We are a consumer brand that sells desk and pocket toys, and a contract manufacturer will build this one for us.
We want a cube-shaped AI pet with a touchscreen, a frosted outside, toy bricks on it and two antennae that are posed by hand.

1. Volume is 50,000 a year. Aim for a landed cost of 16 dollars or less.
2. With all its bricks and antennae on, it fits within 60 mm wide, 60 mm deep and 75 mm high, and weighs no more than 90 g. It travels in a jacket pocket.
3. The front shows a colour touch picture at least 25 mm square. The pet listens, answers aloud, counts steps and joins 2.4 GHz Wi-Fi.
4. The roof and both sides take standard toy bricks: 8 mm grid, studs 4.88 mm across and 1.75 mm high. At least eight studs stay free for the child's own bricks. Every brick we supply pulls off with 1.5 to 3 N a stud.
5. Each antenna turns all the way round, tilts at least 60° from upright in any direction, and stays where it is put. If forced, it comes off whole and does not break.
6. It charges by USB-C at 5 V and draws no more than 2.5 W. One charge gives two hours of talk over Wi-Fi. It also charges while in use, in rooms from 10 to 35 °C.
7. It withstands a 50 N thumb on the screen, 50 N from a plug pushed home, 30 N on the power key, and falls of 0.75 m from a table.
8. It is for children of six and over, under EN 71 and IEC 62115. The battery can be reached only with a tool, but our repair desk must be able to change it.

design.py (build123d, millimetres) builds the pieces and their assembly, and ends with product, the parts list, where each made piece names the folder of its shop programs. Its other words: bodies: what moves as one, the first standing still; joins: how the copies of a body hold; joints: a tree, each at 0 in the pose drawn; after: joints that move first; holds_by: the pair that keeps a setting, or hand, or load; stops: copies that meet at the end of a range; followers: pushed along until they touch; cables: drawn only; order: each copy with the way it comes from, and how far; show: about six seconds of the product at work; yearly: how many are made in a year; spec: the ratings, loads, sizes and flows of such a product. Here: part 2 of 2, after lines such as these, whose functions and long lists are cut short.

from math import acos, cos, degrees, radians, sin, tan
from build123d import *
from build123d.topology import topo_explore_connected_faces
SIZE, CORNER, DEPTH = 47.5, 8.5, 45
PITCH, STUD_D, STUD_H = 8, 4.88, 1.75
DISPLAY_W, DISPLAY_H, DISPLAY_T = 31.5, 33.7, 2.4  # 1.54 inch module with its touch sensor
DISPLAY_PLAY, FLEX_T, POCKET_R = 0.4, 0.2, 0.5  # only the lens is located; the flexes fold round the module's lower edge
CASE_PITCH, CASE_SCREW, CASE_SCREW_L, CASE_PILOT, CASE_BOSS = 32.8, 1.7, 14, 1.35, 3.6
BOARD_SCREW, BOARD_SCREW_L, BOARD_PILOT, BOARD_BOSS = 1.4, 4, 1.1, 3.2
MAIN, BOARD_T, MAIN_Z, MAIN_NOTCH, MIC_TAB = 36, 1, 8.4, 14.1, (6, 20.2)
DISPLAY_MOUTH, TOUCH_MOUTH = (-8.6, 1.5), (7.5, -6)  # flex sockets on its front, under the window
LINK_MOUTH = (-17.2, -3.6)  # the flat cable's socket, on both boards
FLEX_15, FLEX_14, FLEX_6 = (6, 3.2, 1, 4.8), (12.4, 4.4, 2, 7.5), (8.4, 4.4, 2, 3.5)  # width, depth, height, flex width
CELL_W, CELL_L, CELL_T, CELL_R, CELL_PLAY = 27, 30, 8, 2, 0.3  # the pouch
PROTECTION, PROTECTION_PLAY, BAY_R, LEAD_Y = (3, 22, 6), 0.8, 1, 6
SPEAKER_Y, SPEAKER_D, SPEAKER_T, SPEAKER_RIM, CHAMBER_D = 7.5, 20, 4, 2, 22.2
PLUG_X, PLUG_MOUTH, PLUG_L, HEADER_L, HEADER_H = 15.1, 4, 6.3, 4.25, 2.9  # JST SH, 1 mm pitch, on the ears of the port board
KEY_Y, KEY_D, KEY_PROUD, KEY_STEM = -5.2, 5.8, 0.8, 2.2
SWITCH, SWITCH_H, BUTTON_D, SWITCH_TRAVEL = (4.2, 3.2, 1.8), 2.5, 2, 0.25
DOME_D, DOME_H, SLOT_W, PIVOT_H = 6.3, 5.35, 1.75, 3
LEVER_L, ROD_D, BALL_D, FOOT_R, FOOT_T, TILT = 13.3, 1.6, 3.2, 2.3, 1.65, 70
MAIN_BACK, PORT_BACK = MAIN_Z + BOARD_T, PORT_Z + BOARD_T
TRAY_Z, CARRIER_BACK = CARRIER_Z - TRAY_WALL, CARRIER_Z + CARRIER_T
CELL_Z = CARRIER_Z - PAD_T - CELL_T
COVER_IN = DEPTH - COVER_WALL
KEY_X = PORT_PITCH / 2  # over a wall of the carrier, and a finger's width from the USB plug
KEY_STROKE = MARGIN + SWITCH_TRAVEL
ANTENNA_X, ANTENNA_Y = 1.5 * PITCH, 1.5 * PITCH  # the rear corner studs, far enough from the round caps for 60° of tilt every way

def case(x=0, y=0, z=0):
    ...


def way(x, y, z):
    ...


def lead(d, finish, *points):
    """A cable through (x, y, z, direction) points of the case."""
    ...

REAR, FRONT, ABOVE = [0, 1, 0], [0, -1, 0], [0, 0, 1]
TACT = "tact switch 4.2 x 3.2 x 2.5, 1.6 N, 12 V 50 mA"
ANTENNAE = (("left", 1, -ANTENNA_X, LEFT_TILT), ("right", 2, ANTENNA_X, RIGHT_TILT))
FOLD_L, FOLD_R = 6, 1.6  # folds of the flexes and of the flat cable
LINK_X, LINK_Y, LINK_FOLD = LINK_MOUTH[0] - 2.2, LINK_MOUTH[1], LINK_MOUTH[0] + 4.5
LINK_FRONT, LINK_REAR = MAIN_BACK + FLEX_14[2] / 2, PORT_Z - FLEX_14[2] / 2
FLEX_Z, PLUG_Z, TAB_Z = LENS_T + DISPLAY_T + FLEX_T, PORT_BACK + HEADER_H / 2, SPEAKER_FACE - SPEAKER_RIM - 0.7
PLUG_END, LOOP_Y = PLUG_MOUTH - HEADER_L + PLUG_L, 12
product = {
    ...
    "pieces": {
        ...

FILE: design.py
        "Cell socket": {"bought": "connector JST SM03B-SRSS-TB, 1 A", "finish": "#e8e0c8 plastic", "grams": 0.07},
        "Cell plug": {"bought": "plug JST SHR-03V-S-B, 1 A", "finish": "white plastic", "grams": 0.05},
        "Speaker socket": {"bought": "connector JST SM02B-SRSS-TB, 1 A", "finish": "#e8e0c8 plastic", "grams": 0.06},
        "Speaker plug": {"bought": "plug JST SHR-02V-S-B, 1 A", "finish": "white plastic", "grams": 0.04},
        "USB socket": {"bought": "USB-C receptacle, upright, 16 pins, 5 V 3 A", "finish": "stainless steel", "grams": 0.6},
        "Switch": {"bought": TACT, "finish": "stainless steel", "grams": 0.05},
        "Switch button": {"bought": TACT, "finish": "black plastic", "grams": 0.01},
        "Case screw": {"bought": f"TAPPING {CASE_SCREW}x{CASE_SCREW_L}"},
        "Board screw": {"bought": f"TAPPING {BOARD_SCREW}x{BOARD_SCREW_L}"},
    },
    "bodies": {
        "body": ["Core-1"],
        "key": ["Key cap-1"],
        "button": ["Switch button-1"],
        **{f"{side} base": [f"Antenna base-{n}"] for side, n, *_ in ANTENNAE},
        **{f"{side} lever": [f"Antenna lever-{n}"] for side, n, *_ in ANTENNAE},
    },
    "joins": [
        ["Sleeve-1", "Core-1", "snap"],
        # tape, foams and meshes stick by their own adhesive and can be peeled off
        ["Lens tape-1", "Core-1", "glue"], ["Lens-1", "Lens tape-1", "glue"], ["Display cushion-1", "Core-1", "glue"],
        ["Microphone mesh-1", "Core-1", "glue"], ["Microphone boot-1", "Core-1", "press"],
        *[[name, "Main board-1", "solder"] for name in ("Display socket-1", "Touch socket-1", "Flat cable socket-1")],
        *[[name, "Port board-1", "solder"] for name in ("Flat cable socket-2", "USB socket-1", "Switch-1", "Cell socket-1", "Speaker socket-1")],
        ["Cell plug-1", "Cell socket-1", "press"], ["Speaker plug-1", "Speaker socket-1", "press"],  # keyed plugs with a friction lock
        ["Cell pad-1", "Cell tray-1", "glue"], ["Cell-1", "Cell pad-1", "glue"], ["Cell pad-2", "Carrier-1", "glue"],
        ["Speaker-1", "Carrier-1", "glue"],  # the same bead fills the slot in the chamber and holds the leads in it
        ["Speaker mesh-1", "Rear cover-1", "glue"], ["Speaker gasket-1", "Speaker mesh-1", "glue"],
        # the bricks are pressed on, and pulled off again, by hand
        ["Wedge-1", "Sleeve-1", "press"],
        *[[f"Round cap-{n}", "Wedge-1", "press"] for n in (1, 2)],
        *[[f"{name}-{n}", "Sleeve-1", "press"] for name in ("Yellow tile", "Orange tile", "Ingot tile") for n in (1, 2)],
    ],
    "joints": [
        # a dome turns on its stud, and also pulls off it like any brick
        *[{"name": f"{side} swivel", "type": "hinge", "on": "body", "moves": f"{side} base", "at": [x, ANTENNA_Y, SIZE + STUD_H / 2], "axis": ABOVE,
           "holds_by": [f"Antenna base-{n}", "Sleeve-1"]} for side, n, x, tilt in ANTENNAE],
        # the full tilt is free with the slot turned fore and aft; toward the round caps the ball meets them just short of it
        *[{"name": f"{side} tilt", "type": "hinge", "on": f"{side} base", "moves": f"{side} lever", "at": [x, ANTENNA_Y, SIZE + PIVOT_H], "axis": REAR,
           "range": [-TILT - tilt, TILT - tilt], "after": {f"{side} swivel": 90}, "holds_by": [f"Antenna lever-{n}", f"Antenna base-{n}"]} for side, n, x, tilt in ANTENNAE],
        {"name": "power key", "type": "slide", "on": "body", "moves": "key", "at": list(case(KEY_X, KEY_Y, COVER_IN).position), "axis": FRONT, "range": [0, KEY_STROKE], "holds_by": "hand"},
        # the switch pushes the key back by its own travel; the rest of the key's stroke is free play
        {"name": "switch", "type": "slide", "on": "body", "moves": "button", "at": list(case(KEY_X, KEY_Y, PORT_BACK + SWITCH[2]).position), "axis": FRONT, "range": [0, SWITCH_TRAVEL]},
    ],
    "followers": [{"joint": "switch", "between": ["Switch button-1", "Key cap-1"], "toward": -1}],
    "stops": [
        *[{"joint": f"{side} tilt", "at": end - tilt, "between": [f"Antenna lever-{n}", f"Antenna base-{n}"]} for side, n, x, tilt in ANTENNAE for end in (-TILT, TILT)],
        {"joint": "power key", "at": 0, "between": ["Key cap-1", "Rear cover-1"]},
        {"joint": "power key", "at": KEY_STROKE, "between": ["Key cap-1", "Switch button-1"]},
        {"joint": "switch", "at": SWITCH_TRAVEL, "between": ["Switch button-1", "Switch-1"]},
    ],
    # Rails: VBUS, 5 V from the USB-C socket over a 1.1 A resettable fuse to the charger, which limits it to 0.5 A, as any USB port gives. It stays on the port board.
    #        VBAT, 3.7 V, over the cell's plug: 0.28 A in, 1 A out at its peak. The cell gives whatever a peak asks beyond the USB's 0.5 A.
    #        VSYS, 4.4 V when plugged in, else VBAT, 1 A at its peak, from the charger over three ways of the flat cable (1.5 A) to amplifier and converter.
    #        +3V3, 0.5 A at its peak, from the step-down converter to processor, flash, microphone, accelerometer, display and touch sensor.
    # Heat: talking over Wi-Fi while it charges, 0.9 W in the circuits and 0.5 W in the charger, which lies behind the carrier; the cell is then about 18 K over the room.
    # Display: SPI and backlight on the 15-way flex. Touch sensor: I2C on the 6-way flex. Speaker: amplifier, 0.5 A, over the flat cable and two leads.
    # Power key: over the flat cable to a processor input that wakes it from its deep sleep; held for 7.5 s, it resets the processor through a timer chip.
    # Plugged in, charging and the cell's voltage: three more processor inputs over the flat cable. Cell thermistor: the charger's TS input, on the third lead; charging stops at 45 °C.
    "cables": [
        # the flexes lie in a Z-fold behind the display, long enough to be latched with the screen lying face down beside the bezel
        *[lead(FLEX_T, "#c8781e plastic", (x, -DISPLAY_H / 2, FLEX_Z - FLEX_T / 2, (0, 1, 0)), (x, y - 3, FLEX_Z, (0, 1, 0)), (x, y - 2, (3 * FLEX_Z + z) / 4, (0, 0, 1)),
               (x, y - 3, (FLEX_Z + z) / 2, (0, -1, 0)), (x, y - 3 - FOLD_L, (FLEX_Z + z) / 2, (0, -1, 0)), (x, y - 4 - FOLD_L, (FLEX_Z + 3 * z) / 4, (0, 0, 1)),
               (x, y - 3 - FOLD_L, z, (0, 1, 0)), (x, y + 1, z, (0, 1, 0)))
          for (x, y), z in ((DISPLAY_MOUTH, MAIN_Z - FLEX_15[2] / 2), (TOUCH_MOUTH, MAIN_Z - FLEX_6[2] / 2))],
        # the flat cable lies in a Z-fold behind the carrier, long enough to be latched with the port board turned over outside the rim
        *[lead(0.3, "white plastic", *[(x, LINK_Y + 0.5 * (k - 6.5), z, (dx, 0, dz)) for x, z, dx, dz in (
            (LINK_MOUTH[0] + 1, LINK_FRONT, -1, 0), (LINK_X + FOLD_R, LINK_FRONT, -1, 0), (LINK_X, LINK_FRONT + FOLD_R, 0, 1), (LINK_X, LINK_REAR - 5 * FOLD_R, 0, 1),
            (LINK_X + FOLD_R, LINK_REAR - 4 * FOLD_R, 1, 0), (LINK_FOLD, LINK_REAR - 4 * FOLD_R, 1, 0), (LINK_FOLD + FOLD_R, LINK_REAR - 3 * FOLD_R, 0, 1),
            (LINK_FOLD, LINK_REAR - 2 * FOLD_R, -1, 0), (LINK_X + FOLD_R, LINK_REAR - 2 * FOLD_R, -1, 0), (LINK_X, LINK_REAR - FOLD_R, 0, 1),
            (LINK_X + FOLD_R, LINK_REAR, 1, 0), (LINK_MOUTH[0] + 1, LINK_REAR, 1, 0))]) for k in range(14)],
        # cell and speaker leads each lie in a loop behind the carrier, and end in plugs at the open rim of the core
        *[lead(0.6, colour, (PLUG_X + k, LEAD_Y, CELL_Z + (CELL_T + PROTECTION[2]) / 2, (0, 0, 1)), (PLUG_X + k, LEAD_Y, CARRIER_BACK, (0, 0, 1)),
               (PLUG_X + k, LEAD_Y + 3, CARRIER_BACK + 3, (0, 1, 0)), (PLUG_X + k, LOOP_Y, CARRIER_BACK + 6, (0, 0, 1)),
               (PLUG_X + k, LOOP_Y, PLUG_Z - 3, (0, 0, 1)), (PLUG_X + k, LOOP_Y - 3, PLUG_Z, (0, -1, 0)), (PLUG_X + k, PLUG_END, PLUG_Z, (0, -1, 0)))
          for k, colour in ((1, "red plastic"), (0, "black plastic"), (-1, "yellow plastic"))],
        *[lead(0.6, colour, (-8, SPEAKER_Y + k, TAB_Z, (-1, 0, 0)), (-CHAMBER_D / 2, SPEAKER_Y + k, TAB_Z, (-1, 0, 0)), (-CHAMBER_D / 2 - 2, SPEAKER_Y + k, TAB_Z - 2, (0, 0, -1)),
               (-PLUG_X + k, SPEAKER_Y, CARRIER_BACK + 5, (0, 0, -1)), (-PLUG_X + k, LOOP_Y - 2.2, CARRIER_BACK + 2.7, (0, 1, 0)), (-PLUG_X + k, LOOP_Y, CARRIER_BACK + 5, (0, 0, 1)),
               (-PLUG_X + k, LOOP_Y, PLUG_Z - 2.5, (0, 0, 1)), (-PLUG_X + k, LOOP_Y - 2.5, PLUG_Z, (0, -1, 0)), (-PLUG_X + k, PLUG_END, PLUG_Z, (0, -1, 0)))
          for k, colour in ((0.5, "red plastic"), (-0.5, "black plastic"))],
    ],
    "order": [
        {"put": ["Core-1"]},
        {"put": ["Microphone mesh-1"], "from": REAR, "travel": 45},
        {"put": ["Microphone boot-1"], "from": REAR, "travel": 45},
        # the flat cable is latched to the main board on the bench
        {"group": "main board", "steps": [
            {"put": ["Main board-1"]},
            {"put": ["Display socket-1", "Touch socket-1"], "from": FRONT, "travel": 10},
            {"put": ["Flat cable socket-1"], "from": REAR, "travel": 10}]},
        {"put": ["@main board"], "from": REAR, "travel": 45},
        {"put": ["Board screw-1", "Board screw-2"], "from": REAR, "travel": 45},
        {"put": ["Display cushion-1", "Lens tape-1"], "from": FRONT, "travel": 10},
        # both flexes are latched through the window, 8 mm under the bezel with 11 mm or more free before their mouths; then the screen is laid in
        {"put": ["Lens-1", "Display-1"], "from": FRONT, "travel": 10},
        {"group": "cell tray", "steps": [
            {"put": ["Cell tray-1"]},
            {"put": ["Cell pad-1"], "from": REAR, "travel": 15},
            {"put": ["Cell-1", "Protection circuit-1"], "from": REAR, "travel": 15}]},
        {"put": ["@cell tray"], "from": REAR, "travel": 35},
        {"group": "carrier", "steps": [
            {"put": ["Carrier-1"]},
            {"put": ["Speaker-1"], "from": REAR, "travel": 10},
            {"put": ["Cell pad-2"], "from": FRONT, "travel": 10}]},
        {"put": ["@carrier"], "from": REAR, "travel": 25},  # the flat cable and the cell's leads stand up in its open notches
        {"group": "port board", "steps": [
            {"put": ["Port board-1"]},
            {"put": ["Flat cable socket-2"], "from": FRONT, "travel": 10},
            {"put": ["USB socket-1", "Cell socket-1", "Speaker socket-1"], "from": REAR, "travel": 10},
            {"put": ["Switch-1", "Switch button-1"], "from": REAR, "travel": 10}]},
        {"put": ["@port board"], "from": REAR, "travel": 15},  # the flat cable is latched first, with the board in hand
        {"put": ["Board screw-3", "Board screw-4"], "from": REAR, "travel": 15},
        *[{"put": [name], "path": [way(0, 3.5, 0), way(0, 0, 15)]} for name in ("Speaker plug-1", "Cell plug-1")],
        {"put": ["Sleeve-1"], "from": FRONT, "travel": 50},
        {"put": ["Key cap-1"], "from": REAR, "travel": 15},
        {"group": "cover", "steps": [
            {"put": ["Rear cover-1"]},
            {"put": ["Speaker mesh-1"], "from": FRONT, "travel": 25},
            {"put": ["Speaker gasket-1"], "from": FRONT, "travel": 25}]},
        {"put": ["@cover"], "from": REAR, "travel": 25},
        {"put": [f"Case screw-{n}" for n in (1, 2, 3, 4)], "from": REAR, "travel": 30},
        *[{"put": [name], "from": ABOVE, "travel": 10} for name in ("Yellow tile-1", "Yellow tile-2", "Orange tile-1", "Orange tile-2", "Wedge-1", "Round cap-1", "Round cap-2")],
        {"put": ["Ingot tile-1"], "from": [-1, 0, 0], "travel": 10},
        {"put": ["Ingot tile-2"], "from": [1, 0, 0], "travel": 10},
        *[{"group": f"{side} antenna", "steps": [
            {"put": [f"Antenna base-{n}"]},
            {"put": [f"Antenna lever-{n}"], "from": [sin(radians(tilt)), 0, cos(radians(tilt))], "travel": 10}]} for side, n, x, tilt in ANTENNAE],
        *[{"put": [f"@{side} antenna"], "from": ABOVE, "travel": 15} for side, *_ in ANTENNAE],
    ],
    "show": [
        {"move": {"power key": KEY_STROKE}, "seconds": 0.4},
        {"move": {"power key": 0}, "light": True, "seconds": 0.4},
        {"move": {"left tilt": -45, "right tilt": 35}, "seconds": 1},
        {"move": {"left tilt": 35, "right tilt": -45}, "seconds": 1.2},
        {"move": {"left tilt": 0, "right tilt": 0}, "seconds": 0.8},
        {"move": {"left swivel": 90, "right swivel": 90}, "seconds": 0.8},
        {"move": {"left tilt": 70, "right tilt": -80}, "seconds": 0.8},
        {"move": {"left tilt": 0, "right tilt": 0}, "seconds": 0.6},
        {"move": {"left swivel": 0, "right swivel": 0}, "seconds": 0.8},
    ],
    "spec": {"grams": 67, "volts": 5, "watts": 2.5, "size": [54, 50, 65],
             "loads": [{"on": "USB socket-1", "newtons": 50, "way": FRONT}, {"on": "Lens-1", "newtons": 50, "way": REAR}, {"joint": "power key", "newtons": 30}]},
}
